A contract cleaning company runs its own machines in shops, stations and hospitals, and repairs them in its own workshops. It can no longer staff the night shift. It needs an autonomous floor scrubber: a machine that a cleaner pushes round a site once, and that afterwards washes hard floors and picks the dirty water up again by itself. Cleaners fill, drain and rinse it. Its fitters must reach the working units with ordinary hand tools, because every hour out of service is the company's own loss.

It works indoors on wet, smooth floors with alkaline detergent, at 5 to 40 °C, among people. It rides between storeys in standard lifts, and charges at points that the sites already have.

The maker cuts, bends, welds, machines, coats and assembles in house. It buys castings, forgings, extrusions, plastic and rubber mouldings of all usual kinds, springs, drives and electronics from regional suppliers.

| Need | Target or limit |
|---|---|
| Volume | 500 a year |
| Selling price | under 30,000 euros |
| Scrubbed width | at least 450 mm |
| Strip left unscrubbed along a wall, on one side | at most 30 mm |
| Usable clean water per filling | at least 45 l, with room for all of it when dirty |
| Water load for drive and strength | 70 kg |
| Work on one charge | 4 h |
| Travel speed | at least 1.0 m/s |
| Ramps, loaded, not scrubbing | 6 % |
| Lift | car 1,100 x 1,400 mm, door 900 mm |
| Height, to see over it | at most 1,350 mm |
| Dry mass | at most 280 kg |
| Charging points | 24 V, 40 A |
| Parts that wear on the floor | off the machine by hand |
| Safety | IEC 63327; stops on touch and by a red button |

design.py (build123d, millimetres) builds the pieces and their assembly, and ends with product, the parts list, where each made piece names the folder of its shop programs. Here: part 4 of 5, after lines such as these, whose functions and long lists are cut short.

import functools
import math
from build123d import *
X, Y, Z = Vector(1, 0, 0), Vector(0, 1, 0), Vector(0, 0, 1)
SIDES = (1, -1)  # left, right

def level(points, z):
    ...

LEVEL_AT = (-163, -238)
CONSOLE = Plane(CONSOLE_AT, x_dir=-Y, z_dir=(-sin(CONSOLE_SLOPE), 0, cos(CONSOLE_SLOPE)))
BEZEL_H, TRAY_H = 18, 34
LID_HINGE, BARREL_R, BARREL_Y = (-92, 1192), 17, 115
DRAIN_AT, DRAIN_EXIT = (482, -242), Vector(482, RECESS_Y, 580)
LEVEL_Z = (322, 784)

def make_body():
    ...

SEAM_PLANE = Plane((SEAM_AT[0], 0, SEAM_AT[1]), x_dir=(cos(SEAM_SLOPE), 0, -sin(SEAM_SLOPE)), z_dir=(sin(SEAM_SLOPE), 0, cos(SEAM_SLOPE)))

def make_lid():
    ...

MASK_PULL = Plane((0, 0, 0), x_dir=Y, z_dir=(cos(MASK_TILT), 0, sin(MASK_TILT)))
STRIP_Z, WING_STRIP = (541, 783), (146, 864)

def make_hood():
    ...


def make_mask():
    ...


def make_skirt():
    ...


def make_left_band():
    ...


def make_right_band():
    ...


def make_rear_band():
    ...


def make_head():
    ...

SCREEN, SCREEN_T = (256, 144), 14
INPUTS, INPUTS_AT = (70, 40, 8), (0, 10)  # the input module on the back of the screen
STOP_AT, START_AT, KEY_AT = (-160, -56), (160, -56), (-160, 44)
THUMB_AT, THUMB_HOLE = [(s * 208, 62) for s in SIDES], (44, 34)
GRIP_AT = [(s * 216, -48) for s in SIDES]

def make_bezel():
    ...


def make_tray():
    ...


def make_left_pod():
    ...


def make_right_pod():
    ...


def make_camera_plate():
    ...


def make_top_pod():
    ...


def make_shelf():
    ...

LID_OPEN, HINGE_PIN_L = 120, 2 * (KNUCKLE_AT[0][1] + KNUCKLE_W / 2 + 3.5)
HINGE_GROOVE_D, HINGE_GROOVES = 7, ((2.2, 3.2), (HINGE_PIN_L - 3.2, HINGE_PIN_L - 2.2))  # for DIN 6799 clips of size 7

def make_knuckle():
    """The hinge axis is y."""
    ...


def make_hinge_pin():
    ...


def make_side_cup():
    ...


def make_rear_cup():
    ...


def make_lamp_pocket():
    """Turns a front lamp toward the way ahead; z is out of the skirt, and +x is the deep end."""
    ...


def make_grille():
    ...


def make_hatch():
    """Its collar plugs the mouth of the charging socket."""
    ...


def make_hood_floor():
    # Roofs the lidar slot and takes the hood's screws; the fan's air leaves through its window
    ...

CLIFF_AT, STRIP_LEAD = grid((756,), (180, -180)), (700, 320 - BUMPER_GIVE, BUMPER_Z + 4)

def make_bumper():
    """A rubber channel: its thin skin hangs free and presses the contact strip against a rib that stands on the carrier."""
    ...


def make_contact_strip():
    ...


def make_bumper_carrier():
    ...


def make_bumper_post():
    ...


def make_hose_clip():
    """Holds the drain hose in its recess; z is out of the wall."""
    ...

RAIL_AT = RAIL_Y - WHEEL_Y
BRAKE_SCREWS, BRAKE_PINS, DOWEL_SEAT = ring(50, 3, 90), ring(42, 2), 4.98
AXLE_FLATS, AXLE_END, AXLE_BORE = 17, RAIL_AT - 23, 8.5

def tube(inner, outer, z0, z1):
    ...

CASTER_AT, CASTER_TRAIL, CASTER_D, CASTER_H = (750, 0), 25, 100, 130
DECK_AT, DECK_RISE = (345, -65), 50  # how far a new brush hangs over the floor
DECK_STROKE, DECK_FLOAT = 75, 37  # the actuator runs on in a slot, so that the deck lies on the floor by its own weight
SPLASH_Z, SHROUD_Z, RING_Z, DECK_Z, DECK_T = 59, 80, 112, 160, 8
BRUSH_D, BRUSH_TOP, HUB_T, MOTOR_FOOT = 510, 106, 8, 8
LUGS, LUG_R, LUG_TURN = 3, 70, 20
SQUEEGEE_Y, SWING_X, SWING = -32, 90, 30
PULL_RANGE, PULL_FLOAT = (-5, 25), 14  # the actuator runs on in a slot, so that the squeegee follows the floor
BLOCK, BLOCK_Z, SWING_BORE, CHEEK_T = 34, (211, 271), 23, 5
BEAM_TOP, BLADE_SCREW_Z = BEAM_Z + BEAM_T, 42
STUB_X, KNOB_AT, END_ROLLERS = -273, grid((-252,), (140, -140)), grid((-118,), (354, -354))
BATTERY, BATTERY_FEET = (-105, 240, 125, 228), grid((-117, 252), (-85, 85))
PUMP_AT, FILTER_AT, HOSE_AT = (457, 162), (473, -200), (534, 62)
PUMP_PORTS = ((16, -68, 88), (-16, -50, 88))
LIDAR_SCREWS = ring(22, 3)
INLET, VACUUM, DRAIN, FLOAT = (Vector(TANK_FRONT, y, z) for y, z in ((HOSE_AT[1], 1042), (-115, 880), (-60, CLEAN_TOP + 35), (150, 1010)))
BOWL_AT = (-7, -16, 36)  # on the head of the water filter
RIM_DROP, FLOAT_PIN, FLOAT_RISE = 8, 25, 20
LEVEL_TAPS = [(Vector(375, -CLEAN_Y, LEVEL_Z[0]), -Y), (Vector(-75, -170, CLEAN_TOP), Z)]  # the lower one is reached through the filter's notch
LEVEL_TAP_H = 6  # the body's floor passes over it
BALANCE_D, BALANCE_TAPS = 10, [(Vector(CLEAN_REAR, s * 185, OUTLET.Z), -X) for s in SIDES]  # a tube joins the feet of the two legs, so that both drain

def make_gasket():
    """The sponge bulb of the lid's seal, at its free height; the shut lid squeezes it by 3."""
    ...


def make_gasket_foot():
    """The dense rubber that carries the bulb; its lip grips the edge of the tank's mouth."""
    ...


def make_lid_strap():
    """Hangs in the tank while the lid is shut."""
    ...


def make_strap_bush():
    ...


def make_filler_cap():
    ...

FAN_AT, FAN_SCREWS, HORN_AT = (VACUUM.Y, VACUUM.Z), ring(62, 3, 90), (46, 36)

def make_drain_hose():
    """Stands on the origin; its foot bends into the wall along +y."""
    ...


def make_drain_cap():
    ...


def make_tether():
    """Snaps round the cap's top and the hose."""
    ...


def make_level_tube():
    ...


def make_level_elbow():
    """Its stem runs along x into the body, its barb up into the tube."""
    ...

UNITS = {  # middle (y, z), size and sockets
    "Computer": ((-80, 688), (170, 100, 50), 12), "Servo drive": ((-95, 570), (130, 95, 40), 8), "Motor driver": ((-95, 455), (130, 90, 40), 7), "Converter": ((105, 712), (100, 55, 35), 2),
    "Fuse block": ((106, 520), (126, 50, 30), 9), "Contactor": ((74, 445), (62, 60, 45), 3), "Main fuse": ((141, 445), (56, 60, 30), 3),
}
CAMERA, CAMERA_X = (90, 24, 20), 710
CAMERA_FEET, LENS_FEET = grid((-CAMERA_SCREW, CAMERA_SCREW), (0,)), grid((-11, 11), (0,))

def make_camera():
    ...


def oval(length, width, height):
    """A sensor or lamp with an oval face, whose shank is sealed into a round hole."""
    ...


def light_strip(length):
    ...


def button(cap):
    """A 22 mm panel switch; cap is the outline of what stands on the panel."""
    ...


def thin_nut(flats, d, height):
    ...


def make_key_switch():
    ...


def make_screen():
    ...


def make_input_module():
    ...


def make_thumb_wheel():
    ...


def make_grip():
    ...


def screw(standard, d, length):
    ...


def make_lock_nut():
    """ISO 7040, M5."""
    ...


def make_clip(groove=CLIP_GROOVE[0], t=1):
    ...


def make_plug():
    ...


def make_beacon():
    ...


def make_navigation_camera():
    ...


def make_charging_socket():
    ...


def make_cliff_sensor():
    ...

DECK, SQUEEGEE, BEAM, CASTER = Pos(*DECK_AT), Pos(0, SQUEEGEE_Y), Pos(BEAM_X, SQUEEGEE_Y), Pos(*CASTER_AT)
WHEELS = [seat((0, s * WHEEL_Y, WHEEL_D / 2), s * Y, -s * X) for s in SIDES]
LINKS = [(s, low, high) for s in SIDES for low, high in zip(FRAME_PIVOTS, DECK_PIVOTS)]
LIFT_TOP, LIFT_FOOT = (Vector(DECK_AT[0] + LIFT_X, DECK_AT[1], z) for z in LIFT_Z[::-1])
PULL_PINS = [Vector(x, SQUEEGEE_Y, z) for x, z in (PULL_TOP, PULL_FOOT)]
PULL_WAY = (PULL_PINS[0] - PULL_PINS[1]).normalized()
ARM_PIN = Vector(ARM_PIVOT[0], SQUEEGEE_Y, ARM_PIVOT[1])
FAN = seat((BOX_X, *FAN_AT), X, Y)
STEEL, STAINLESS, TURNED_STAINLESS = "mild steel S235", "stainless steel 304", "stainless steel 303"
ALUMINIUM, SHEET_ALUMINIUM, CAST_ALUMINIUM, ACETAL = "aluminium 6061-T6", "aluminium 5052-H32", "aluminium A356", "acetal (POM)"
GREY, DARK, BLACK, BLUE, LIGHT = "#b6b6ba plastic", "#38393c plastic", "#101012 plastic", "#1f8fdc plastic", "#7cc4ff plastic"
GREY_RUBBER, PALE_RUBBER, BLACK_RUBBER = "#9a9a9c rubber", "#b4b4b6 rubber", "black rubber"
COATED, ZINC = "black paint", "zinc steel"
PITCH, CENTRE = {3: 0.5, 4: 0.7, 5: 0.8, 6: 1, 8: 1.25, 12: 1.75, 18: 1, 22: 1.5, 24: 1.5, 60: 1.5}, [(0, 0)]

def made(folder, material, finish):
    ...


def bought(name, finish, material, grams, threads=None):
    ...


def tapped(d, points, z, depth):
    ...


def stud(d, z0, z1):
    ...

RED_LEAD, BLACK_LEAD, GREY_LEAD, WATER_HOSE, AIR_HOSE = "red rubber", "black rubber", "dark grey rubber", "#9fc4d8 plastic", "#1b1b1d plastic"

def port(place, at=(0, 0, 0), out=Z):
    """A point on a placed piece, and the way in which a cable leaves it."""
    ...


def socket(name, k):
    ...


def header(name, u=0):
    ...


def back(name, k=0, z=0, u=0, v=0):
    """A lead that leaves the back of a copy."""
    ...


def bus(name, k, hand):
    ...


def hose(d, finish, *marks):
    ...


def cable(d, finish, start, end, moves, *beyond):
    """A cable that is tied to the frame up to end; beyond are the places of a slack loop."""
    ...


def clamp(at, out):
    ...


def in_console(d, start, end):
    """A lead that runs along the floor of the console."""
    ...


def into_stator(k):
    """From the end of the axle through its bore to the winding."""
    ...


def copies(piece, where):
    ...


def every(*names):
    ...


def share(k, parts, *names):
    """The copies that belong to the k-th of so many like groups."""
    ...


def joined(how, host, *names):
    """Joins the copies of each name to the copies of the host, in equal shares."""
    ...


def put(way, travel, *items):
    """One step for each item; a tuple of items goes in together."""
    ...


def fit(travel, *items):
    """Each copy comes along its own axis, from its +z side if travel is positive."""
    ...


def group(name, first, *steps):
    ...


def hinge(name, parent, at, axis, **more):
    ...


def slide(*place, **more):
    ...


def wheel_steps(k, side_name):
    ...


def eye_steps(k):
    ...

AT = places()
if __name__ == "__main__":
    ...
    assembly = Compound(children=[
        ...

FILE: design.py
        *copies(make_gasket(), AT["Lid gasket"]),  # Lid gasket
        *copies(make_gasket_foot(), AT["Gasket foot"]),  # Gasket foot
        *copies(make_plug(), AT["Lid insert"]),  # Lid insert
        *copies(make_lid_strap(), AT["Lid strap"]),  # Lid strap
        *copies(tube(8.4, 16, 0, 1.6), AT["Lid washer"]),  # Lid washer
        *copies(screw("ISO7380", 8, 16), AT["Lid screw"]),  # Lid screw
        *copies(make_strap_bush(), AT["Strap bush"]),  # Strap bush
        *copies(screw("ISO7380", 5, 20), AT["Strap screw"]),  # Strap screw
        *copies(make_lock_nut(), AT["Strap nut"]),  # Strap nut
        *copies(make_filler_cap(), AT["Filler cap"]),  # Filler cap
        *copies(make_level_elbow(), AT["Level elbow"]),  # Level elbow
        *copies(make_level_tube(), AT["Level tube"]),  # Level tube
        *copies(make_drain_hose(), AT["Drain hose"]),  # Drain hose
        *copies(make_drain_cap(), AT["Drain cap"]),  # Drain cap
        *copies(make_tether(), AT["Cap tether"]),  # Cap tether
        *copies(make_hose_clip(), AT["Hose clip"]),  # Hose clip
        *copies(screw("TAPPING", 3.5, 13), AT["Clip screw"]),  # Clip screw
        *copies(make_body(), AT["Body"]),  # Body
        *copies(make_plug(), AT["Body insert"]),  # Body insert
        *copies(screw("ISO4762", 8, 30), AT["Body screw"]),  # Body screw
        *copies(make_lid(), AT["Lid"]),  # Lid
        *copies(make_left_band(), AT["Left band"]),  # Left band
        *copies(make_right_band(), AT["Right band"]),  # Right band
        *copies(make_rear_band(), AT["Rear band"]),  # Rear band
        *copies(make_skirt(), AT["Nose skirt"]),  # Nose skirt
        *copies(oval(55, 28, 3), AT["Sonar"]),  # Sonar
        *copies(oval(55, 30, 3), AT["Lamp"]),  # Lamp
        *copies(make_lamp_pocket(), AT["Lamp pocket"]),  # Lamp pocket
        *copies(make_bumper(), AT["Bumper"]),  # Bumper
        *copies(make_bumper_carrier(), AT["Bumper carrier"]),  # Bumper carrier
        *copies(make_bumper_post(), AT["Bumper post"]),  # Bumper post
        *copies(make_contact_strip(), AT["Contact strip"]),  # Contact strip
        *copies(screw("ISO4762", 8, 25), AT["Post screw"]),  # Post screw
        *copies(screw("ISO7380", 8, 16), AT["Bumper screw"]),  # Bumper screw
        *copies(make_cliff_sensor(), AT["Cliff sensor"]),  # Cliff sensor
        *copies(make_hood(), AT["Hood"]),  # Hood
        *copies(make_hood_floor(), AT["Hood floor"]),  # Hood floor
        *copies(make_mask(), AT["Mask"]),  # Mask
        *copies(tube(6, 7, -8, 0), AT["Hood insert"]),  # Hood insert
        *copies(screw("ISO4762", 6, 70), AT["Hood screw"]),  # Hood screw
        *copies(make_charging_socket(), AT["Charging socket"]),  # Charging socket
        *copies(thin_nut(70, 60, 8), AT["Socket nut"]),  # Socket nut
        *copies(make_hatch(), AT["Hatch"]),  # Hatch
        *copies(make_top_pod(), AT["Top pod"]),  # Top pod
        *copies(make_navigation_camera(), AT["Navigation camera"]),  # Navigation camera
        *copies(light_strip(STRIP_Z[1] - STRIP_Z[0]), AT["Upright light strip"]),  # Upright light strip
        *copies(light_strip(86), AT["Level light strip"]),  # Level light strip
        *copies(make_head(), AT["Head"]),  # Head
        *copies(make_side_cup(), AT["Side cup"]),  # Side cup
        *copies(make_rear_cup(), AT["Rear cup"]),  # Rear cup
        *copies(tube(5, 6, -7, 0), AT["Head insert"]),  # Head insert
        *copies(screw("ISO7380", 5, 10), AT["Head screw"]),  # Head screw
        *copies(make_left_pod(), AT["Left pod"]),  # Left pod
        *copies(make_right_pod(), AT["Right pod"]),  # Right pod
        *copies(make_camera_plate(), AT["Camera plate"]),  # Camera plate
        *copies(make_camera(), AT["Depth camera"]),  # Depth camera
        *copies(screw("ISO7380", 3, 8), AT["Camera screw"]),  # Camera screw
        *copies(make_grille(), AT["Speaker grille"]),  # Speaker grille
        *copies(make_shelf(), AT["Beacon shelf"]),  # Beacon shelf
        *copies(make_beacon(), AT["Beacon"]),  # Beacon
        *copies(make_knuckle(), AT["Knuckle"]),  # Knuckle
        *copies(screw("TAPPING", 3.5, 13), AT["Knuckle screw"]),  # Knuckle screw
        *copies(make_hinge_pin(), AT["Hinge pin"]),  # Hinge pin
        *copies(make_clip(HINGE_GROOVE_D, 0.9), AT["Hinge clip"]),  # Hinge clip
        *copies(make_bezel(), AT["Console bezel"]),  # Console bezel
        *copies(make_tray(), AT["Console tray"]),  # Console tray
        *copies(screw("TAPPING", 3.5, 13), AT["Bezel screw"]),  # Bezel screw
        *copies(screw("TAPPING", 3.5, 13), AT["Tray screw"]),  # Tray screw
        *copies(make_screen(), AT["Touch screen"]),  # Touch screen
        *copies(make_input_module(), AT["Input module"]),  # Input module
        *copies(button([(11, 8), (19, 10), (19, 17, 4), (0, 18)]), AT["Stop button"]),  # Stop button
        *copies(button([(13, 5), (0, 6)]), AT["Start button"]),  # Start button
        *copies(make_key_switch(), AT["Key switch"]),  # Key switch
        *copies(thin_nut(27, 22, 5), AT["Button nut"]),  # Button nut
        *copies(make_thumb_wheel(), AT["Thumb wheel"]),  # Thumb wheel
        *copies(make_grip(), AT["Grip switch"]),  # Grip switch
    ])

    pieces = {
        "Base plate": made("base_plate", STEEL, COATED),
        "Rail": made("rail", STEEL, COATED),
        "Gusset": made("gusset", STEEL, COATED),
        "Cross member": made("cross_member", STEEL, COATED),
        "Hanger": made("hanger", STEEL, COATED),
        "Gallows": made("gallows", STEEL, COATED),
        "Caster cheek": made("caster_cheek", STEEL, COATED),
        "Caster floor": made("caster_floor", STEEL, COATED),
        "Swing post": made("swing_post", STEEL, COATED),
        "Stop post": made("stop_post", STEEL, COATED),
        "Hood spacer": made("hood_spacer", STEEL, COATED),
        "Caster plate": bought("twin-wheel swivel caster 100, 250 kg, polyurethane treads", ZINC, "steel", 500),
        "Caster fork": bought("twin-wheel swivel caster 100, 250 kg, polyurethane treads", ZINC, "steel", 730),
        "Caster wheels": bought("twin-wheel swivel caster 100, 250 kg, polyurethane treads", GREY_RUBBER, "plastic", 800),
        "Caster screw": {"bought": "ISO4762 M8x12"},
        "Drum": made("drum", CAST_ALUMINIUM, "aluminium"),
        "Wheel cover": made("wheel_cover", CAST_ALUMINIUM, "aluminium"),
        "Tyre": made("tyre", "rubber NBR", GREY_RUBBER),
        "Axle": made("axle", "steel C45", ZINC),
        "Stator": bought("frameless servo motor 152 x 30, 24 V 300 W, 17 N m, 35 N m peak", "copper", "steel", 2600),
        "Magnet ring": bought("frameless servo motor 152 x 30, 24 V 300 W, 17 N m, 35 N m peak", "steel", "steel", 740),
        "Encoder ring": bought("magnetic ring encoder 60 x 76, 4096 counts", BLACK, "steel", 35),
        "Encoder head": bought("magnetic ring encoder 60 x 76, 4096 counts", "green plastic", "plastic", 3),
        "Brake": bought("spring-applied brake 24 V 20 W, 16 N m, with latching hand release", "blackened steel", "steel", 2200, tapped(6, BRAKE_SCREWS, RAIL_AT, 12)),
        "Brake disc": bought("spring-applied brake 24 V 20 W, 16 N m, with latching hand release", ZINC, "steel", 350),
        "Stator key": bought("parallel key DIN 6885 A 6 x 6 x 18", "steel", "steel", 5),
        "Axle seal": bought("lip seal DIN 3760 25 x 40 x 7 NBR", BLACK_RUBBER, "rubber NBR", 8),
        "Drum bearing outer": {"bought": "BEARING 6005"},
        "Drum bearing inner": {"bought": "BEARING 6005"},
        "Cover bearing outer": {"bought": "BEARING 6004"},
        "Cover bearing inner": {"bought": "BEARING 6004"},
        "Cover screw": {"bought": "ISO10642 M4x12"},
        "Brake dowel": {"bought": "ISO2338 5x10"},
        "Brake screw": {"bought": "ISO4762 M6x16"},
        "Axle grommet": bought("sealing bush 6 x 9 x 12", BLACK_RUBBER, "rubber NBR", 1),
        "Axle washer": {"bought": "ISO7089 M16"},
        "Axle nut": {"bought": "ISO4035 M16x1.5"},
        "Deck plate": made("deck_plate", STEEL, COATED),
        "Deck upright": made("deck_upright", STEEL, COATED),
        "Deck lug": made("deck_lug", STEEL, COATED),
        "Link": made("link", STEEL, COATED),
        "Shroud": made("shroud", "ABS", BLACK),
        "Splash skirt": bought("edge-grip splash skirt of EPDM, closed to a ring", BLACK_RUBBER, "rubber EPDM", 250),
        "Brush hub": made("brush_hub", CAST_ALUMINIUM, "aluminium"),
        "Deck roller": made("deck_roller", ACETAL, GREY),
        "Brush motor": bought("gear motor 24 V 550 W, 14:1, 210 rpm, 22 N m, with suppressor and encoder", "black paint", "steel", 11000),
        "Brush motor shaft": bought("gear motor 24 V 550 W, 14:1, 210 rpm, 22 N m, with suppressor and encoder", "steel", "steel", 420, tapped(8, CENTRE, BRUSH_TOP + 1, 21)),
        "Brush": bought("disc brush 510, polypropylene bristles, three lugs", BLACK, "PP", 2600),
        "Shroud washer": {"bought": "ISO7089 M6"},
        "Shroud screw": {"bought": "ISO7380 M6x12"},
        "Motor screw": {"bought": "ISO4762 M8x16"},
        "Hub key": bought("parallel key DIN 6885 A 8 x 7 x 28", "steel", "steel", 12),
        "Hub washer": bought("washer ISO 7094 8", ZINC, "steel", 13),
        "Hub screw": {"bought": "ISO4762 M8x20"},
        "Solenoid valve": bought("solenoid valve 24 V 6 W with push-fit port 13 and M12 nozzle", BLACK, "plastic", 180, stud(12, 0, -DECK_T)),
        "Link bush": bought("flanged polymer plain bearing 10 x 12 x 8", DARK, "plastic", 1),
        "Link screw": bought("shoulder screw ISO 7379 10 x 10, M8", "blackened steel", "steel", 21, stud(8, 0, -13)),
        "Deck actuator": bought("linear actuator 24 V 36 W, 750 N, stroke 75, self-locking, with end switches and potentiometer", "dark grey paint", "aluminium", 1100),
        "Deck actuator rod": bought("linear actuator 24 V 36 W, 750 N, stroke 75, self-locking, with end switches and potentiometer", "stainless steel", "steel", 220),
        "Fork pin": made("fork_pin", TURNED_STAINLESS, "stainless steel"),
        "Fork clip": {"bought": "DIN6799 8"},
        "Swing block": made("swing_block", STEEL, COATED),
        "Cheek": made("cheek", STEEL, COATED),
        "Arm": made("arm", STEEL, COATED),
        "Arm sleeve": made("arm_sleeve", STEEL, COATED),
        "Arm lug": made("arm_lug", STEEL, COATED),
        "Carrier": made("carrier", STEEL, COATED),
        "Swing bush": bought("flanged polymer plain bearing 20 x 23 x 16", DARK, "plastic", 3),
        "Swing washer": bought("washer ISO 7094 8", ZINC, "steel", 13),
        "Swing screw": {"bought": "ISO4762 M8x16"},
        "Spring pin": {"bought": "ISO2338 5x44"},
        "Spring anchor": bought("anchor post for extension springs M6 x 28", ZINC, "steel", 8, stud(6, 0, 8)),
        "Centring spring": made("spring", STAINLESS, "stainless steel"),
        "Buffer": bought("rubber sleeve 13 x 20 x 25", BLACK_RUBBER, "rubber EPDM", 5),
        "Yoke pin": made("yoke_pin", TURNED_STAINLESS, "stainless steel"),
        "Yoke clip": {"bought": "DIN6799 8"},
        "Arm bush": bought("flanged polymer plain bearing 10 x 12 x 8", DARK, "plastic", 1),
        "Squeegee actuator": bought("in-line linear actuator 24 V 18 W, 300 N, stroke 30, self-locking, with end switches and potentiometer", "dark grey paint", "aluminium", 520),
        "Squeegee actuator rod": bought("in-line linear actuator 24 V 18 W, 300 N, stroke 30, self-locking, with end switches and potentiometer", "stainless steel", "steel", 190),
        "Beam": made("beam", STAINLESS, "stainless steel"),
        "Rear seat": made("rear_seat", STAINLESS, "stainless steel"),
        "Front seat": made("front_seat", STAINLESS, "stainless steel"),
        "Hose stub": made("stub", STAINLESS, "stainless steel"),
        "Roller post": made("roller_post", STAINLESS, "stainless steel"),
        "Trail arm": made("trail_arm", STAINLESS, "stainless steel"),
        "Rear strap": made("rear_strap", STAINLESS, "stainless steel"),
        "Front strap": made("front_strap", STAINLESS, "stainless steel"),
        "Rear blade": made("rear_blade", "rubber NBR", PALE_RUBBER),
        "Front blade": made("front_blade", "rubber NBR", PALE_RUBBER),
        "Weld stud": bought("weld stud ISO 13918 M8 x 25 A2", "stainless steel", STAINLESS, 10, stud(8, 1, 25)),
        "Star knob": bought("star knob 58, M8", BLUE, "PA6", 45, tapped(8, CENTRE, 0, 24)),
        "End roller": made("end_roller", ACETAL, GREY),
        "Trail wheel": made("trail_wheel", ACETAL, GREY),
        "Roller screw": bought("shoulder screw ISO 7379 10 x 20, M8, A2", "stainless steel", STAINLESS, 27, stud(8, 0, -13)),
        "Trail nut": {"bought": "ISO4035 M8"},
        "Rear strap screw": {"bought": "ISO7380 M5x10"},
        "Front strap screw": {"bought": "ISO7380 M5x10"},
        "Battery tray": made("battery_tray", STEEL, COATED),
        "Battery": bought("lithium iron phosphate battery 24 V 120 Ah in a steel case, with protection board, thermistor, key input and service plug", "dark grey paint", "steel", 35000),
        "Battery screw": {"bought": "ISO4762 M8x16"},
        "Tower": made("tower", STEEL, COATED),
        "Tower screw": {"bought": "ISO4762 M8x16"},
        "Electronics box": made("box", SHEET_ALUMINIUM, "aluminium"),
        "Box lid": made("box_lid", SHEET_ALUMINIUM, "aluminium"),
        "Box nut": {"bought": "CLINCH M4"},
        "Box screw": {"bought": "ISO7380 M4x8"},
        "Box lid screw": {"bought": "ISO7380 M4x8"},
        "Computer": bought("fanless computer 12 V 30 W with inertial unit and radio", "dark grey paint", "aluminium", 1250),
        "Servo drive": bought("two-channel servo drive 24 V 2 x 30 A, CAN, with brake outputs and safe torque off", "black paint", "aluminium", 650),
        "Motor driver": bought("brush and fan driver 24 V 2 x 50 A, with two 5 A bridges, CAN", "black paint", "aluminium", 600),
        "Converter": bought("converter 24 V to 12 V 10 A", "aluminium", "aluminium", 300),
        "Fuse block": bought("fuse block, two ways of 70 A and two of 10 A on separate feeds, with return bar", BLACK, "plastic", 180),
        "Contactor": bought("contactor 24 V 150 A", BLACK, "plastic", 380),
        "Main fuse": bought("fuse 100 A in a holder", "red plastic", "plastic", 90),
        "Unit screw": {"bought": "ISO4762 M4x8"},
        "Standoff": {"bought": "STANDOFF M3x10"},
        "Interface board": made("board", "FR4", "green plastic"),
        "Board screw": {"bought": "ISO4762 M3x8"},
        "Grommet": bought("grommet 50 x 44", BLACK_RUBBER, "rubber EPDM", 5),
        "Loom grommet": bought("grommet 36 x 30 for 12 plate", BLACK_RUBBER, "rubber EPDM", 7),
        "Camera bracket": made("camera_bracket", SHEET_ALUMINIUM, "aluminium"),
        "Bracket nut": {"bought": "CLINCH M5"},
        "Bracket screw": {"bought": "ISO7380 M5x10"},
        "Front camera": bought("depth camera USB 5 V 2 W", BLACK, "aluminium", 75, tapped(3, CAMERA_FEET, 0, CAMERA[2])),
        "Front camera screw": {"bought": "ISO4762 M3x8"},
        "Colour camera": bought("colour camera USB 5 V 1 W", "dark grey plastic", "aluminium", 30, tapped(3, LENS_FEET, 0, 8)),
        "Colour camera screw": {"bought": "ISO4762 M3x8"},
        "Lidar": bought("lidar scanner 12 V 3 W, 270 degrees", BLACK, "plastic", 170, tapped(4, LIDAR_SCREWS, 0, 10)),
        "Lidar screw": {"bought": "ISO4762 M4x20"},
        "Suction fan": bought("two-stage bypass suction fan 24 V 450 W, with suppressor", ZINC, "aluminium", 2400, tapped(6, FAN_SCREWS, 0, 12)),
        "Fan screw": {"bought": "ISO4762 M6x12"},
        "Silencer": bought("foam-lined exhaust silencer with a soft cuff 44", BLACK, "PP", 260),
        "Silencer clamp": bought("worm-drive hose clamp DIN 3017 40 to 60, W4", "stainless steel", STAINLESS, 22),
        "Pump": bought("diaphragm pump 24 V 20 W, 3 l/min, with suppressor and push-fit ports 13", BLACK, "plastic", 650),
        "Pump screw": {"bought": "ISO4762 M5x12"},
        "Water filter": bought("head of a water strainer, push-fit 16 in and 13 out", "dark grey plastic", "PP", 70, [{"male": False, "d": 24, "pitch": PITCH[24], "from": list(BOWL_AT), "to": list(Y * 7.5 + BOWL_AT)}]),
        "Filter bowl": bought("strainer bowl M24 with seal and 80 mesh screen", "dark grey plastic", "PP", 25, stud(24, 0, -7)),
        "Filter screw": {"bought": "ISO4762 M5x12"},
        "Ball valve": bought("push-fit ball valve 16", BLACK, "PP", 40),
        "Clean tank": made("clean_tank", "HDPE", DARK),
        "Recovery tank": made("recovery_tank", "HDPE", DARK),
        "Small spigot": made("small_spigot", "HDPE", DARK),
        "Big spigot": made("big_spigot", "HDPE", DARK),
        "Filler neck": made("filler_neck", "HDPE", DARK),
        "Level tap": bought("spin-weld push-fit fitting for 8 tube", "white plastic", "HDPE", 7),
        "Balance tap": bought("spin-weld push-fit fitting for 10 tube", "white plastic", "HDPE", 7),
        "Tank vent": bought("spin-weld breather with a water-tight membrane", "white plastic", "HDPE", 6),
        "Neck seal": bought("pipe-to-tank seal 60 x 70", BLACK_RUBBER, "rubber EPDM", 18),
        "Switch seal": bought("pipe-to-tank seal 16 x 22", BLACK_RUBBER, "rubber EPDM", 3),
        "Level switch": bought("push-in float switch 24 V, 16 stem", "white plastic", "PP", 14),
        "Float": bought("push-in float switch 24 V, 16 stem", "white plastic", "PP", 4),
        "Debris basket": made("basket", "ABS", DARK),
        "Elbow": bought("pipe elbow 38 push-fit with seal ring to 40 solvent socket", "#8a8c90 plastic", "PVC", 70),
        "Standpipe": made("standpipe", "PVC", "#8a8c90 plastic"),
        "Fan filter": bought("mesh intake filter, 40 socket", "white plastic", "PVC", 30),
        "Tank insert": bought("spin-weld polyethylene plug 20 x 18 with a closed brass thread M8", DARK, "HDPE", 10, tapped(8, CENTRE, 0, 16)),
        "Tank screw": {"bought": "ISO4762 M8x25"},
        "Tie insert": bought("spin-weld polyethylene plug 20 x 18 with a closed brass thread M8", DARK, "HDPE", 10, tapped(8, CENTRE, 0, 16)),
        "Tank tie": made("tank_tie", STAINLESS, "stainless steel"),
        "Tie screw": {"bought": "ISO4762 M8x16"},
        "Lid gasket": bought("edge-grip seal of EPDM with a sponge bulb 12 x 11, closed to a ring", BLACK_RUBBER, "foam", 45),
        "Gasket foot": bought("edge-grip seal of EPDM with a sponge bulb 12 x 11, closed to a ring", BLACK_RUBBER, "rubber EPDM", 85),
        "Lid insert": bought("spin-weld polyethylene plug 20 x 18 with a closed brass thread M8", DARK, "HDPE", 10, tapped(8, CENTRE, 0, 16)),
        "Lid strap": bought("polyester webbing 20 wide with two eyelets, 2 kN", BLACK, "webbing", 15),
        "Lid washer": {"bought": "ISO7089 M8"},
        "Lid screw": {"bought": "ISO7380 M8x16"},
        "Strap bush": bought("flanged spacer 5.3 x 7 x 3, A2", "stainless steel", STAINLESS, 2),
        "Strap screw": {"bought": "ISO7380 M5x20"},
        "Strap nut": {"bought": "ISO7040 M5"},
        "Filler cap": bought("vented push-in filler cap 52", DARK, "TPE", 55),
        "Level elbow": bought("panel elbow, push-fit 8 to barb 14", "white plastic", "PP", 14),
        "Level tube": bought("clear hose 14 x 18", "#85878c plastic", "PVC", 55),
        "Drain hose": bought("ribbed drain hose 32 with cuffs", DARK, "PVC", 190),
        "Drain cap": bought("drain cap 32 with tether", DARK, "TPE", 45),
        "Cap tether": bought("drain cap 32 with tether", BLUE, "TPE", 14),
        "Hose clip": made("hose_clip", "PA12", GREY),
        "Clip screw": {"bought": "TAPPING 3.5x13"},
        "Body": made("body", "HDPE", GREY),
        "Body insert": bought("spin-weld polyethylene plug 20 x 18 with a closed brass thread M8", DARK, "HDPE", 10, tapped(8, CENTRE, 0, 16)),
        "Body screw": {"bought": "ISO4762 M8x30"},
        "Lid": made("lid", "HDPE", GREY),
        "Left band": made("left_band", "ABS", GREY),
        "Right band": made("right_band", "ABS", GREY),
        "Rear band": made("rear_band", "ABS", GREY),
        "Nose skirt": made("skirt", "ABS", GREY),
        "Sonar": bought("ultrasonic sensor 12 V, 20 hole", DARK, "plastic", 18),
        "Lamp": bought("marker lamp LED 12 V 1 W, 20 hole", "white plastic", "plastic", 16),
        "Lamp pocket": made("lamp_pocket", "PA12", GREY),
        "Bumper": made("bumper", "rubber EPDM", BLACK_RUBBER),
        "Bumper carrier": made("bumper_carrier", STEEL, COATED),
        "Bumper post": made("bumper_post", STEEL, COATED),
        "Contact strip": bought("safety contact strip 24 V, two channels, normally closed", BLACK_RUBBER, "rubber EPDM", 240),
        "Post screw": {"bought": "ISO4762 M8x25"},
        "Bumper screw": {"bought": "ISO7380 M8x16"},
        "Cliff sensor": bought("infrared cliff sensor M18 24 V", BLACK, "plastic", 30, stud(18, 0, -11)),
        "Hood": made("hood", "ABS", GREY),
        "Hood floor": made("hood_floor", "ABS", GREY),
        "Mask": made("mask", "ABS", BLACK),
        "Hood insert": {"bought": "INSERT M6x8"},
        "Hood screw": {"bought": "ISO4762 M6x70"},
        "Charging socket": bought("charging socket 24 V 40 A, M60", BLACK, "plastic", 70, stud(60, 0, -30)),
        "Socket nut": bought("lock nut M60 x 1.5", BLACK, "PA6", 12, tapped(60, CENTRE, 0, 8)),
        "Hatch": made("hatch", "rubber EPDM", "#47484b rubber"),
        "Top pod": made("top_pod", "ABS", BLACK),
        "Navigation camera": bought("fisheye navigation camera USB 5 V 2 W, 210 degrees", BLACK, "aluminium", 90),
        "Upright light strip": bought("self-adhesive LED light strip 12 V 2 W, 242 long", LIGHT, "silicone", 8),
        "Level light strip": bought("self-adhesive LED light strip 12 V 1 W, 86 long", LIGHT, "silicone", 3),
        "Head": made("head", "ABS", GREY),
        "Side cup": made("side_cup", "PA12", GREY),
        "Rear cup": made("rear_cup", "PA12", GREY),
        "Head insert": {"bought": "INSERT M5x7"},
        "Head screw": {"bought": "ISO7380 M5x10"},
        "Left pod": made("left_pod", "ABS", GREY),
        "Right pod": made("right_pod", "ABS", GREY),
        "Camera plate": made("camera_plate", "ABS", DARK),
        "Depth camera": bought("depth camera USB 5 V 2 W", BLACK, "aluminium", 75, tapped(3, CAMERA_FEET, 0, CAMERA[2])),
        "Camera screw": {"bought": "ISO7380 M3x8"},
        "Speaker grille": made("grille", "ABS", "#6b6c70 plastic"),
        "Beacon shelf": made("shelf", "ABS", GREY),
        "Beacon": bought("LED beacon 12 V 3 W with sounder, self-adhesive foot", "white plastic", "PC", 80),
        "Knuckle": made("knuckle", "PA12", GREY),
        "Knuckle screw": {"bought": "TAPPING 3.5x13"},
        "Hinge pin": made("hinge_pin", TURNED_STAINLESS, "stainless steel"),
        "Hinge clip": {"bought": "DIN6799 7"},
        "Console bezel": made("bezel", "ABS", "#30323b plastic"),
        "Console tray": made("tray", "ABS", GREY),
        "Bezel screw": {"bought": "TAPPING 3.5x13"},
        "Tray screw": {"bought": "TAPPING 3.5x13"},
        "Touch screen": bought("touch screen 11.6 inch 12 V 6 W", BLACK, "glass", 620),
        "Input module": bought("USB input module 5 V for three switches and two Hall sensors", BLACK, "plastic", 25),
        "Stop button": bought("emergency stop button 22, two normally closed contacts", "red plastic", "plastic", 60, stud(22, 0, -28)),
        "Start button": bought("start and reset button 22, 24 V", "white plastic", "plastic", 35, stud(22, 0, -28)),
        "Key switch": bought("key switch 22, 24 V", "chrome", "steel", 70, stud(22, 0, -28)),
        "Button nut": bought("lock nut M22 x 1.5", BLACK, "PA6", 3, tapped(22, CENTRE, 0, 5)),
        "Thumb wheel": bought("thumb wheel with Hall sensor 5 V and a sealing flange", "dark grey plastic", "plastic", 35),
        "Grip switch": bought("self-adhesive grip switch pad 24 V", BLACK_RUBBER, "silicone", 15),
    }

    turning = ("Drum", "Wheel cover", "Tyre", "Magnet ring", "Encoder ring", "Brake disc", "Brake dowel", "Axle seal", "Drum bearing outer", "Cover bearing outer", "Cover screw")
    link_screws, sonars, tanks = every("Link screw"), every("Sonar"), every("Clean tank", "Recovery tank")
    *squeegee_axles, deck_axle = every("Roller screw")
    bodies = {
        "frame": ["Base plate-1"],
        "left wheel": share(0, 2, *turning),
        "right wheel": share(1, 2, *turning),
        "caster swivel": every("Caster fork"),
        "caster wheels": every("Caster wheels"),
        **{f"link {k + 1}": share(k, 4, "Link", "Link bush") for k in range(4)},
        "deck": every("Deck plate", "Deck upright", "Deck lug", "Shroud", "Splash skirt", "Shroud washer", "Shroud screw", "Brush motor", "Motor screw", "Solenoid valve") + link_screws[1::2] + [deck_axle],
        "brush": every("Brush motor shaft", "Hub key", "Brush hub", "Hub washer", "Hub screw", "Brush"),
        "deck roller": every("Deck roller"),
        "deck actuator": ["Deck actuator-1", "Fork pin-1", "Fork clip-1"],
        "deck lift": ["Deck actuator rod-1", "Fork pin-2", "Fork clip-2"],
        "squeegee swing": every("Swing block", "Cheek", "Swing bush", "Spring pin", "Yoke pin", "Yoke clip"),
        "squeegee": every("Arm", "Arm sleeve", "Arm lug", "Arm bush", "Carrier", "Beam", "Rear seat", "Rear blade", "Rear strap", "Front seat", "Front blade", "Front strap", "Hose stub", "Weld stud", "Star knob",
                          "Roller post", "Trail arm", "Trail nut", "Rear strap screw", "Front strap screw") + squeegee_axles,
        "squeegee actuator": every("Squeegee actuator"),
        "squeegee lift": ["Squeegee actuator rod-1", "Fork pin-3", "Fork clip-3"],
        **{f"{name.lower()} {k}": [f"{name}-{k}"] for name in ("End roller", "Trail wheel", "Float") for k in (1, 2)},
        "lid": every("Lid", "Lid insert", "Lid washer", "Lid screw"),
    }

    # Steel is MIG welded, the squeegee TIG welded, and polyethylene fittings are spin welded; ABS is bonded with methacrylate. Screws in metal have a locking patch.
    joins = [
        *joined("weld", "Base plate", "Rail", "Gusset", "Cross member", "Hanger", "Gallows", "Caster cheek", "Swing post", "Stop post", "Hood spacer"), *joined("weld", "Rail", "Gusset"), *joined("weld", "Caster floor", "Caster cheek"),
        *joined("weld", "Deck plate", "Deck upright", "Deck lug"), *joined("weld", "Swing block", "Cheek"), *joined("weld", "Arm", "Arm sleeve", "Arm lug", "Carrier"),
        *joined("weld", "Beam", "Rear seat", "Front seat", "Hose stub", "Roller post", "Trail arm", "Weld stud"),
        *joined("press", "Drum", "Axle seal", "Drum bearing outer", "Brake dowel"), *joined("glue", "Drum", "Encoder ring", "Magnet ring", "Tyre"), *joined("press", "Wheel cover", "Cover bearing outer"),
        *joined("press", "Axle", "Drum bearing inner", "Cover bearing inner", "Stator", "Axle grommet"), *joined("glue", "Stator", "Encoder head"),
        *joined("press", "Shroud", "Splash skirt"), *joined("press", "Link", "Link bush"), *joined("press", "Swing block", "Swing bush"), *joined("press", "Arm sleeve", "Arm bush"), *joined("press", "Stop post", "Buffer"), ["Spring pin-1", "Cheek-1", "press"],
        *joined("snap", "Fork pin", "Fork clip"), *joined("snap", "Yoke pin", "Yoke clip"), *joined("snap", "Hinge pin", "Hinge clip"),
        *joined("press", "Electronics box", "Standoff", "Box nut", "Grommet"), *joined("press", "Base plate", "Loom grommet"), *joined("press", "Camera bracket", "Bracket nut"),
        *joined("clamp", "Silencer", "Silencer clamp"), *joined("press", "Silencer", "Suction fan"),  # the clamp draws the cuff onto the fan's horn
        *joined("weld", "Clean tank", "Small spigot", "Level tap", "Balance tap", "Tank vent", "Tank insert"), ["Ball valve-1", "Small spigot-1", "press"], *joined("press", "Clean tank", "Neck seal"),
        *([insert, tanks[k // 2], "weld"] for k, insert in enumerate(every("Tie insert"))), *([seal, tank, "press"] for seal, tank in zip(every("Switch seal"), tanks)), *joined("press", "Switch seal", "Level switch"),
        *joined("weld", "Recovery tank", "Big spigot"), ["Debris basket-1", "Big spigot-1", "snap"],
        *([f"Elbow-{k}", f"Big spigot-{k}", "press"] for k in (1, 2)), ["Standpipe-1", "Elbow-2", "glue"], ["Standpipe-1", "Fan filter-1", "glue"],
        *joined("press", "Recovery tank", "Gasket foot"), *joined("weld", "Lid", "Lid insert"),
        *joined("weld", "Body", "Body insert"), *joined("press", "Body", "Head insert", "Drain hose", "Level elbow"), *joined("press", "Neck seal", "Filler neck"), *joined("press", "Filler neck", "Filler cap"),
        *joined("press", "Level tube", "Level elbow"), *joined("press", "Drain hose", "Drain cap"),
        *([sonar, f"{host}-1", "glue"] for sonar, host in zip(sonars, ["Nose skirt"] * 6 + ["Left band"] * 2 + ["Right band"] * 2 + ["Rear band"] * 2)),
        *([lamp, host, "glue"] for lamp, host in zip(every("Lamp"), every("Lamp pocket", "Left band", "Right band"))), *joined("glue", "Nose skirt", "Lamp pocket"),
        *joined("glue", "Bumper carrier", "Bumper"), *joined("glue", "Bumper", "Contact strip"),
        *joined("glue", "Hood", "Hood floor", "Mask"), *joined("press", "Hood floor", "Hood insert"), *joined("press", "Charging socket", "Hatch"),
        *joined("glue", "Mask", "Top pod", "Navigation camera", "Upright light strip", "Level light strip"),
        *joined("glue", "Head", "Left pod", "Right pod", "Beacon shelf", "Speaker grille", "Side cup", "Rear cup"), *joined("glue", "Beacon shelf", "Beacon"),
        *([plate, host, "glue"] for plate, host in zip(every("Camera plate"), every("Left pod", "Right pod", "Head"))),
        *joined("glue", "Console bezel", "Touch screen", "Thumb wheel"), *joined("glue", "Touch screen", "Input module"), *joined("glue", "Console tray", "Grip switch"),
    ]

    hanger_eyes, deck_eyes = ([place.position for place in AT["Link bush"][k::2]] for k in (0, 1))
    joints = [
        *(hinge(f"{name} wheel", "frame", place.position, Y) for name, place in zip(("left", "right"), WHEELS)),
        hinge("caster swivel", "frame", (*CASTER_AT, CASTER_H), Z),
        hinge("caster wheels", "caster swivel", AT["Caster wheels"][0].position, Y),
        hinge("deck actuator", "frame", LIFT_TOP, Y),
        slide("deck lift", "deck actuator", LIFT_FOOT, -Z, range=[0, DECK_STROKE]),
        *(hinge(f"link {k + 1}", "frame", eye, Y) for k, eye in enumerate(hanger_eyes)),
        hinge("deck", "link 1", deck_eyes[0], Y),
        hinge("brush", "deck", (*DECK_AT, BRUSH_TOP), Z),
        hinge("deck roller", "deck", AT["Deck roller"][0].position, Z),
        hinge("squeegee swing", "frame", (SWING_X, SQUEEGEE_Y, BLOCK_Z[1]), Z, range=[-SWING, SWING]),
        hinge("squeegee actuator", "squeegee swing", PULL_PINS[0], Y),
        slide("squeegee lift", "squeegee actuator", PULL_PINS[1], PULL_WAY, range=list(PULL_RANGE)),
        hinge("squeegee", "squeegee swing", ARM_PIN, Y),
        *(hinge(f"{name.lower()} {k + 1}", "squeegee", place.position, axis) for name, axis in (("End roller", Z), ("Trail wheel", Y)) for k, place in enumerate(AT[name])),
        *(hinge(f"float {k + 1}", "frame", place.position - X * FLOAT_PIN, Y, range=[0, FLOAT_RISE], holds_by="load") for k, place in enumerate(AT["Float"])),
        hinge("lid", "frame", (LID_HINGE[0], 0, LID_HINGE[1]), -Y, range=[0, LID_OPEN], holds_by="hand"),
    ]
    loops = [
        *({"between": ["deck", f"link {k + 1}"], "at": list(deck_eyes[k]), "axis": list(Y)} for k in (1, 2, 3)),
        {"between": ["deck", "deck lift"], "at": list(LIFT_FOOT), "axis": list(Y)},
        {"between": ["squeegee", "squeegee lift"], "at": list(PULL_PINS[1]), "axis": list(Y)},
    ]

    # Rails: once the key switch closes its key input, the battery gives 24 V, up to 100 A, through the main fuse. The contactor feeds the fuse block's two 70 A ways: the servo drive
    # (wheel motors 2 x 30 A peak, their encoders in the same cables, both brakes) and the motor driver (brush 45 A peak, fan 20 A, both actuators with their potentiometers).
    # Two 10 A ways stay on: the converter (12 V, 10 A) for the computer, which feeds the lidars, cameras, screen and the console's input module, and the interface board (24 V, 5 A),
    # which switches the contactor's coil, pump and valve, makes 12 V for the beacon, the lights and the bus of sonars and lamps, and reads the level switches and cliff sensors.
    # The stop button and the bumper's strip lie in series with the contactor's coil; without it the drives stop and the brakes shut. One of their two channels is drawn
    cables = [
        cable(13, WATER_HOSE, port(AT["Water filter"][0], (0, 0, 92)), port(AT["Pump"][0], PUMP_PORTS[0]), "z540 y"),  # filter to pump
        cable(8, RED_LEAD, port(AT["Battery"][0], (BATTERY[1] + 20, 40, BATTERY[3] - 36), X), socket("Main fuse", 0), "x460 y-45 x555 z385 y15 z x660 y"),  # battery plus
        cable(8, BLACK_LEAD, port(AT["Battery"][0], (BATTERY[1] + 20, 20, BATTERY[3] - 36), X), socket("Fuse block", 0), "x410 z600 x660 y115 z y"),  # battery minus
        cable(8, RED_LEAD, socket("Main fuse", 2), socket("Contactor", 2), "x640 y"),
        cable(8, RED_LEAD, socket("Contactor", 0), socket("Fuse block", 5), "x635 z y"),
        cable(6, RED_LEAD, socket("Main fuse", 1), socket("Fuse block", 8), "x620 z500 y95 z455 y z"),  # the branch that stays on
        cable(7, BLACK_LEAD, socket("Fuse block", 1), socket("Motor driver", 4), "x645 z y"),
        cable(7, RED_LEAD, socket("Fuse block", 2), socket("Motor driver", 3), "x650 z380 y z"),
        cable(7, BLACK_LEAD, socket("Fuse block", 3), socket("Servo drive", 4), "x615 z610 x665 y z"),
        cable(7, RED_LEAD, socket("Fuse block", 4), socket("Servo drive", 3), "x645 z620 y z"),
        cable(10, BLACK_LEAD, back("Charging socket", z=-34), port(AT["Battery"][0], (BATTERY[1] + 20, 60, BATTERY[3] - 36), X), "x705 y-125 z y-215 x550 y-20 x470 y"),  # charging
        cable(13, WATER_HOSE, port(AT["Pump"][0], PUMP_PORTS[1]), clamp((625, 55, 180), Y), "z425 x533 z x", ("deck", *port(AT["Solenoid valve"][0], (28, 0, 16), -X))),  # pump to valve
        cable(10, BLACK_LEAD, socket("Motor driver", 6), clamp((DECK_AT[0], 92, 343), Y), "x660 y-120 z515 y10 x y130 z", ("deck", *port(DECK, (0, 72, 380), -Y))),  # brush motor
        cable(6, BLACK_LEAD, socket("Servo drive", 7), back("Axle", 0, AXLE_END), "x620 z445 y5 x310 z240 y85 x y130 z", *into_stator(0)),  # wheel motor and encoder
        cable(4, BLACK_LEAD, socket("Servo drive", 2), port(AT["Brake"][0], (0, 62, RAIL_AT + 18), Y), "x615 z420 y5 x315 z275 y170 z230 x120 y235 x y"),  # brake
        cable(6, BLACK_LEAD, socket("Servo drive", 6), back("Axle", 1, AXLE_END), "x635 z415 y10 x295 z235 x240 y-170 x45 z y-125 x", *into_stator(1)),  # wheel motor and encoder
        cable(4, BLACK_LEAD, socket("Servo drive", 1), port(AT["Brake"][1], (0, 62, RAIL_AT + 18), Y), "x615 z415 y0 x305 z230 x230 y-235 x y"),  # brake

        cable(8, BLACK_LEAD, socket("Motor driver", 5), port(FAN, (0, -46, 90), -Y), "x645 z605 y0 x555 z780 y-215 x y"),  # fan
        cable(5, BLACK_LEAD, socket("Motor driver", 2), clamp(LIFT_TOP + Vector(0, -40, 10), Z), "x620 z530 x580 y0 x y", ("deck actuator", LIFT_TOP + Vector(0, -40, -24), -Z)),  # deck actuator
        cable(5, BLACK_LEAD, socket("Motor driver", 1), clamp((SWING_X + 10, SQUEEGEE_Y + 125, 235), X), "x620 z390 y0 z435 x300 z275 y z", ("squeegee actuator", PULL_PINS[0] - PULL_WAY * 50 + Y * 16, -Y)),  # squeegee actuator
        cable(4, BLACK_LEAD, socket("Fuse block", 7), socket("Converter", 1), "x620 y180 z y"),
        cable(4, BLACK_LEAD, socket("Fuse block", 6), header("supply"), "x605 z615 y z"),
        cable(4, BLACK_LEAD, socket("Converter", 0), socket("Computer", 11), "x625 y z"),
        cable(3, BLACK_LEAD, header("contactor"), socket("Contactor", 1), "x645 y100 z y"),
        cable(3, GREY_LEAD, socket("Computer", 10), header("computer"), "x620 z705 y z"),  # CAN
        cable(3, GREY_LEAD, header("drives"), socket("Servo drive", 5), "x620 y z"),  # CAN
        cable(3, GREY_LEAD, socket("Servo drive", 0), socket("Motor driver", 0), "x610 z"),  # CAN
        cable(4, BLACK_LEAD, header("pump"), port(AT["Pump"][0], (0, 40, 65)), "x600 z530 y25 x y"),
        cable(4, BLACK_LEAD, header("valve"), clamp((550, -85, 205), -Y), "x605 z535 y20 x485 y-100 z275 x z", ("deck", *port(AT["Solenoid valve"][0], (15, 0, 52), -X))),
        cable(4, GREY_LEAD, header("empty"), port(AT["Level switch"][0], (0, 0, 12)), "x610 z535 y5 x555 z480 y z"),
        cable(4, GREY_LEAD, header("full"), port(AT["Level switch"][1], (0, 0, 12)), "x590 z610 y15 x410 z x440 y"),
        cable(4, GREY_LEAD, socket("Computer", 9), back("Lidar", 0), "x625 z445 y0 z330 x y100 z270 y"),
        cable(4, GREY_LEAD, socket("Computer", 8), back("Lidar", 1), "x630 z415 y5 z300 y-100 x z270 y"),
        cable(3, GREY_LEAD, socket("Computer", 7), back("Front camera", 0), "x630 y z905 x690 z"),
        cable(3, GREY_LEAD, socket("Computer", 6), back("Front camera", 1), "x620 z730 y z x"),
        cable(3, GREY_LEAD, socket("Computer", 5), back("Colour camera"), "x640 z730 x615 y z865 x695 z"),
        cable(3, GREY_LEAD, socket("Computer", 4), back("Navigation camera"), "x620 z725 y5 z895 y55 x z y"),
        cable(3, GREY_LEAD, socket("Computer", 3), back("Depth camera", 0), "x640 z615 y20 x410 z y235 x y"),
        cable(3, GREY_LEAD, socket("Computer", 2), back("Depth camera", 1), "x635 z615 y10 x410 z y-235 x y"),
        cable(3, GREY_LEAD, socket("Computer", 1), back("Depth camera", 2), "x665 z530 y10 x-120 y55 z1005 y x z"),
        cable(4, GREY_LEAD, socket("Computer", 0), back("Touch screen", z=-95, u=-4, v=-50), "x665 z525 y10 x-125 y55 z x-95 y x", ("frame", *port(CONSOLE.location, (-4, -50, -14)))),
        cable(2, RED_LEAD, header("console", 2), back("Touch screen", z=-95, u=4, v=-47), "x585 z605 y15 z530 x-130 y55 z x y", *in_console(2, (4, -47, -95), (STOP_AT[0], STOP_AT[1] + 3, -30))[1:]),  # stop loop
        cable(2, BLACK_LEAD, header("console", -2), back("Touch screen", z=-95, u=2, v=-56), "x590 z620 y15 z525 x-135 y55 z x y", *in_console(2, (2, -56, -95), (STOP_AT[0], STOP_AT[1] - 3, -30))[1:]),  # stop loop
        cable(3, GREY_LEAD, port(AT["Battery"][0], (BATTERY[1] + 12, 40, BATTERY[3] - 22)), back("Touch screen", z=-95, u=-2, v=-43.5), "z530 y85 x-120 y60 z x y", *in_console(3, (-2, -43.5, -95), (*KEY_AT, -30))[1:]),  # key switch to the battery
        cable(4, GREY_LEAD, header("beacon"), back("Beacon"), "x595 z615 y25 x415 z1070 y205 x y"),
        cable(3, BLACK_LEAD, header("bumper"), clamp(STRIP_LEAD, -Y), "x605 y25 z330 x y115 z"),  # stop loop
        cable(3, GREY_LEAD, header("cliff"), port(AT["Cliff sensor"][0], (-3, 0, 38)), "x600 z420 y20 z330 x705 y115 z125 y x"),
        cable(3, GREY_LEAD, port(AT["Cliff sensor"][0], (3, 0, 38)), port(AT["Cliff sensor"][1], (0, 0, 38)), "z270 x810 y x"),
        cable(4, GREY_LEAD, header("lights"), back("Upright light strip"), "x625 y z785 x680 z"),
        cable(4, GREY_LEAD, header("lights", 4.5), back("Level light strip", 0), "x630 y5 z x y"),
        cable(4, GREY_LEAD, header("lights", -4.5), back("Level light strip", 1), "x605 z760 y-5 z x y"),
        cable(3, GREY_LEAD, header("sonar"), bus("Sonar", 2, 1), "x630 y180 z380 y15 z300 y275 x660 z275 x y z"),  # the bus of the sonars and lamps
        cable(3, GREY_LEAD, bus("Sonar", 2, -1), bus("Sonar", 1, 1), "y x"),
        cable(3, GREY_LEAD, bus("Sonar", 1, -1), bus("Lamp", 0, 1), "y x725 z x"),
        cable(3, GREY_LEAD, bus("Lamp", 0, -1), bus("Sonar", 0, 1), "z y x"),
        cable(3, GREY_LEAD, bus("Sonar", 0, -1), bus("Sonar", 3, 1), "z275 x820 y x z"),
        cable(3, GREY_LEAD, bus("Sonar", 3, -1), bus("Lamp", 1, 1), "z x y"),
        cable(3, GREY_LEAD, bus("Lamp", 1, -1), bus("Sonar", 4, 1), "y-185 z x725 y x"),
        cable(3, GREY_LEAD, bus("Sonar", 4, -1), bus("Sonar", 5, 1), "x720 y-210 x y"),
        cable(3, GREY_LEAD, bus("Sonar", 5, -1), bus("Sonar", 8, 1), "y-190 x y"),
        cable(3, GREY_LEAD, bus("Sonar", 8, -1), bus("Sonar", 9, 1), "x"),
        cable(3, GREY_LEAD, bus("Sonar", 9, -1), bus("Lamp", 3, 1), "x"),
        cable(3, GREY_LEAD, bus("Lamp", 3, -1), bus("Sonar", 11, 1), "z275 x y z"),
        cable(3, GREY_LEAD, bus("Sonar", 11, -1), bus("Sonar", 10, 1), "y"),
        cable(3, GREY_LEAD, bus("Sonar", 10, -1), bus("Lamp", 2, 1), "z275 y x z"),
        cable(3, GREY_LEAD, bus("Lamp", 2, -1), bus("Sonar", 7, 1), "x"),
        cable(3, GREY_LEAD, bus("Sonar", 7, -1), bus("Sonar", 6, 1), "x"),
        *(hose(1.5, finish, *in_console(1.5, (u, v + apart, z), (INPUTS_AT[0] + 12 * (k - 2), INPUTS_AT[1] + apart, -SCREEN_T - INPUTS[2]))) for finish, apart in ((RED_LEAD, 1), (BLACK_LEAD, -1))
          for k, (u, v, z) in enumerate((*level(THUMB_AT[::-1], -22), (*START_AT, -30), *level(GRIP_AT[::-1], -BEZEL_H - TRAY_H)))),  # the console's switches to its input module
        hose(3, GREY_LEAD, *in_console(3, (INPUTS_AT[0], INPUTS_AT[1] + 12, -SCREEN_T - INPUTS[2]), (INPUTS_AT[0], INPUTS_AT[1] + 45, -SCREEN_T))),  # USB to the screen's hub
        hose(38, AIR_HOSE, ("squeegee", *port(BEAM, (STUB_X, 0, BEAM_TOP + 30))), ("squeegee", *port(BEAM, (STUB_X, 0, 168))), ("squeegee", *port(BEAM, (-305, -38, 222), (-1, -1, 0))),
             ("squeegee", *port(BEAM, (-347, -80, 172), -Z)), ("squeegee", *port(BEAM, (-288, -94, 124), X)),
             ("frame", (-85, -140, 228), (1, 0.2, 0.5)), ("frame", (30, -135, 250), (1, 0.2, 0)), ("frame", (160, -30, 218), (3, 4, 0)), ("frame", (300, 76, 218), X),
             ("frame", (HOSE_AT[0] - 116, HOSE_AT[1], 218), X), ("frame", (*HOSE_AT, 334), Z), ("frame", (*HOSE_AT, INLET.Z - 116), Z), ("frame", INLET + X * 13, -X)),  # squeegee to recovery tank
        hose(42, AIR_HOSE, ("frame", VACUUM + X * 10, X), ("frame", *port(FAN, (0, 0, -14)))),  # recovery tank to fan
        hose(32, AIR_HOSE, ("frame", DRAIN + X * 10, X), ("frame", DRAIN + Vector(101, -50, -121), (-2, -2, -5)), ("frame", DRAIN_EXIT + Y * 12, -Y)),  # recovery tank to drain hose
        cable(8, WATER_HOSE, port(AT["Level tap"][1], (0, 0, LEVEL_TAP_H)), port(AT["Level elbow"][1], (42, 0, 0), X), "z y"),  # level gauge
        hose(8, WATER_HOSE, ("frame", *port(AT["Level tap"][0], (0, 0, LEVEL_TAP_H))), ("frame", LEVEL_TAPS[0][0] + Vector(-30, -36, 0), -X), ("frame", (220, LEVEL_AT[1], LEVEL_Z[0]), -X),
             ("frame", *port(AT["Level elbow"][0], (42, 0, 0), -X))),  # it lies level, and traps no air
        cable(BALANCE_D, WATER_HOSE, *(port(tap, (0, 0, 20)) for tap in AT["Balance tap"]), "x-170 y"),  # from leg to leg of the clean tank
    ]

    order = [
        {"put": ["Base plate-1"]},
        *put(-Z, 20, "Rail", "Gusset", "Cross member", "Hanger", "Caster cheek", "Caster floor", "Swing post", "Stop post"), *put(Z, 20, "Gallows", "Hood spacer"),
        *fit(-20, "Loom grommet"), *put(-Z, 30, ("Caster plate", "Caster fork", "Caster wheels")), *fit(20, "Caster screw"),
        *wheel_steps(0, "left"), *wheel_steps(1, "right"),
        group("arm", "Arm", *fit(35, "Arm sleeve"), *put(Z, 20, "Arm lug"), *put(-Z, 20, "Carrier"), *fit(12, "Arm bush")),
        group("squeegee mount", "Swing block", *put(Y, 20, "Cheek-1"), *put(-Y, 20, "Cheek-2"), *fit(20, "Swing bush"), *put(-Z, 50, "@arm"), *put(Z, 90, ("Squeegee actuator", "Squeegee actuator rod")),
              *fit(55, "Yoke pin", "Fork pin-3", "Spring pin"), *put(Z, 15, "Yoke clip", "Fork clip-3")),
        *put(-Z, 250, "Buffer", "Spring anchor"), *put(-Z, 80, "@squeegee mount"), *fit(220, "Swing washer", "Swing screw"), {"put": ["Centring spring-1"], "path": [[-8, 0, 0], [0, 0, -20]]},
        *put(Z, 130, "Battery tray", "Battery", "Pump"), *fit(20, "Battery screw", "Pump screw"),
        group("clean tank", "Clean tank", *fit(-20, "Tank insert", "Tie insert-1", "Tie insert-2"), *fit(25, "Small spigot", "Ball valve", "Level tap", "Balance tap", "Tank vent", "Neck seal", "Switch seal-1"), *put(X, 70, ("Level switch-1", "Float-1"))),
        *put(Z, 300, "@clean tank"), *fit(290, "Tank screw"), *put(X, 15, "Water filter"), *fit(15, "Filter screw"),
        *(group(f"link {k + 1}", f"Link-{k + 1}", *fit(12, *share(k, 4, "Link bush"))) for k in range(4)),
        group("deck", "Deck plate", *put(Z, 20, "Deck upright", "Deck lug"), *put(-Z, 20, "Shroud", "Splash skirt"), *fit(15, "Shroud washer", "Shroud screw"), *put(Z, 130, ("Brush motor", "Brush motor shaft")), *fit(25, "Motor screw"),
              *put(X, 15, "Hub key"), *put(-Z, 100, "Brush hub", "Hub washer", "Hub screw"), *put(Z, 45, "Solenoid valve", "Deck roller", deck_axle),
              *(step for k, link in enumerate(LINKS) for step in put(Y * link[0], 20, f"@link {k + 1}")), *fit(30, *link_screws[1::2]),
              {"put": ["Brush-1"], "turn": {"at": [*DECK_AT, 0], "axis": list(Z), "angle": LUG_TURN}, "from": list(-Z), "travel": 70}),
        *put(-Z, 450, "@deck"), *fit(30, *link_screws[::2]),
        {"put": every("Deck actuator", "Deck actuator rod"), "path": [[-36, 0, 0], [0, 0, 300]]},
        *fit(35, "Fork pin-1", "Fork pin-2"), *put(Z, 15, "Fork clip-1", "Fork clip-2"),
        group("squeegee", "Beam", *put(-Z, 20, "Rear seat", "Front seat"), *put(Z, 20, "Hose stub", "Roller post", "Weld stud"), *put(-X, 60, "Trail arm"),
              *put(-Z, 80, "Rear blade", "Rear strap", "Front blade", "Front strap"), *fit(14, "Rear strap screw", "Front strap screw"), *fit(40, "End roller", "Trail wheel", *squeegee_axles, "Trail nut")),
        *put(-X, 80, "@squeegee"), *fit(30, "Star knob"),
        group("box", "Electronics box", *fit(-12, "Standoff"), *fit(8, "Box nut"), *fit(-8, "Grommet")), group("bracket", "Camera bracket", *fit(8, "Bracket nut")),
        group("tower", "Tower", *put(X, 60, "@box"), *fit(110, "Box screw"), *put(X, 110, *UNITS, "Interface board"), *fit(12, "Unit screw", "Board screw"),
              *put(X, 30, "Box lid"), *fit(12, "Box lid screw"), *fit(45, "Suction fan"), *fit(15, "Fan screw"), group("silencer", "Silencer", *fit(-20, "Silencer clamp")), *put(Y, 25, "@silencer"), *put(Z, 200, "@bracket"), *fit(12, "Bracket screw"),
              *fit(20, "Front camera", "Colour camera"), *fit(12, "Front camera screw", "Colour camera screw")),
        *put(Z, 30, "@tower"), *fit(20, "Tower screw"),
        group("standpipe", "Elbow-2", *fit(30, "Standpipe", "Fan filter")),
        group("recovery tank", "Recovery tank", *fit(-20, "Tie insert-3", "Tie insert-4"), *fit(30, "Big spigot", "Switch seal-2"), *put(X, 70, ("Level switch-2", "Float-2")),
              *({"put": [item], "path": [[-50, 0, 0], [0, 0, 300]]} for item in ("@standpipe", "Debris basket-1", "Elbow-1")), *put(Z, 20, ("Lid gasket", "Gasket foot"))),
        *put(Z, 30, "@recovery tank"), *({"put": [copy], "path": [[20, 0, 0], [0, SIDES[k % 2] * 250, 0]]} for k, copy in enumerate(every("Tank tie", "Tie screw"))),
        group("left band", "Left band", *fit(25, *sonars[6:8], "Lamp-3")), group("right band", "Right band", *fit(25, *sonars[8:10], "Lamp-4")), group("rear band", "Rear band", *fit(25, *sonars[10:])),
        *put(Y, 70, "@left band"), *put(-Y, 70, "@right band"), *put(-X, 100, "@rear band"),
        group("level gauge", "Level tube", *fit(-25, "Level elbow")),
        group("body", "Body", *fit(-20, "Body insert"), *fit(12, "Head insert"), *put(-X, 60, "@level gauge")),
        *put(Z, 900, "@body"), *fit(290, "Body screw-1", "Body screw-2"), *fit(40, *every("Body screw")[2:]), *fit(130, "Filler neck", "Filler cap", "Filter bowl"),
        group("drain hose", "Drain hose", *put(Z, 100, "Hose clip", ("Drain cap", "Cap tether"))), *put(-Y, 90, "@drain hose", "Clip screw"),
        group("console", "Console bezel", *fit(-25, "Touch screen", "Thumb wheel"), *fit(35, "Input module", "Stop button", "Start button", "Key switch", "Button nut"), *fit(40, "Console tray", "Bezel screw", "Grip switch")),
        group("head", "Head", *put(CONSOLE.z_dir, 30, "@console"), *fit(18, "Tray screw"), *put(Z, 20, "Knuckle"), *fit(18, "Knuckle screw"), *fit(20, "Left pod", "Right pod", "Speaker grille"),
              *put(Z, 40, "Beacon shelf", "Beacon"), *(step for k in (1, 2, 3) for step in eye_steps(k))),
        *put(-X, 320, "@head"), *fit(20, "Side cup", "Rear cup", "Head screw"),
        group("lid", "Lid", *fit(-20, "Lid insert", "Lid strap"), *fit(20, "Lid washer", "Lid screw")), *put(Z, 400, "@lid"),
        *({**step, "aside": dict.fromkeys(bodies["lid"], [0, 0, 250])} for step in (  # the lid is held up while the foot of its strap is bolted
            *fit(60, "Strap bush", "Strap screw"), {"put": ["Strap nut-1"], "path": [list(SEAM_PLANE.z_dir * -20), [0, 25, 0], [-150, 0, 0], [0, 0, 150]]})),
        *put(-Y, 330, "Hinge pin"), *put(Z, 15, "Hinge clip"),
        *put(-Z, 20, "Bumper post"), *fit(25, "Post screw"),
        group("nose skirt", "Nose skirt", *fit(-20, "Lamp pocket"), *fit(25, *sonars[:6], "Lamp-1", "Lamp-2")),
        *put(X, 320, "@nose skirt"), *fit(50, "Lidar"), *fit(20, "Lidar screw"),
        group("bumper", "Bumper", *put(-Z, 40, "Contact strip", "Bumper carrier"), *put(Z, 40, "Cliff sensor")), *put(-Z, 45, "@bumper"), *fit(20, "Bumper screw"),
        group("mask", "Mask", *fit(20, "Top pod", "Navigation camera", "Upright light strip", "Level light strip")),
        group("hood", "Hood", *put(-MASK_PULL.z_dir, 400, "@mask"), *put(-Z, 20, "Hood floor"), *fit(12, "Hood insert"), *fit(40, "Charging socket", "Socket nut", "Hatch")),
        *put(X, 300, "@hood"), *fit(70, "Hood screw"),
    ]
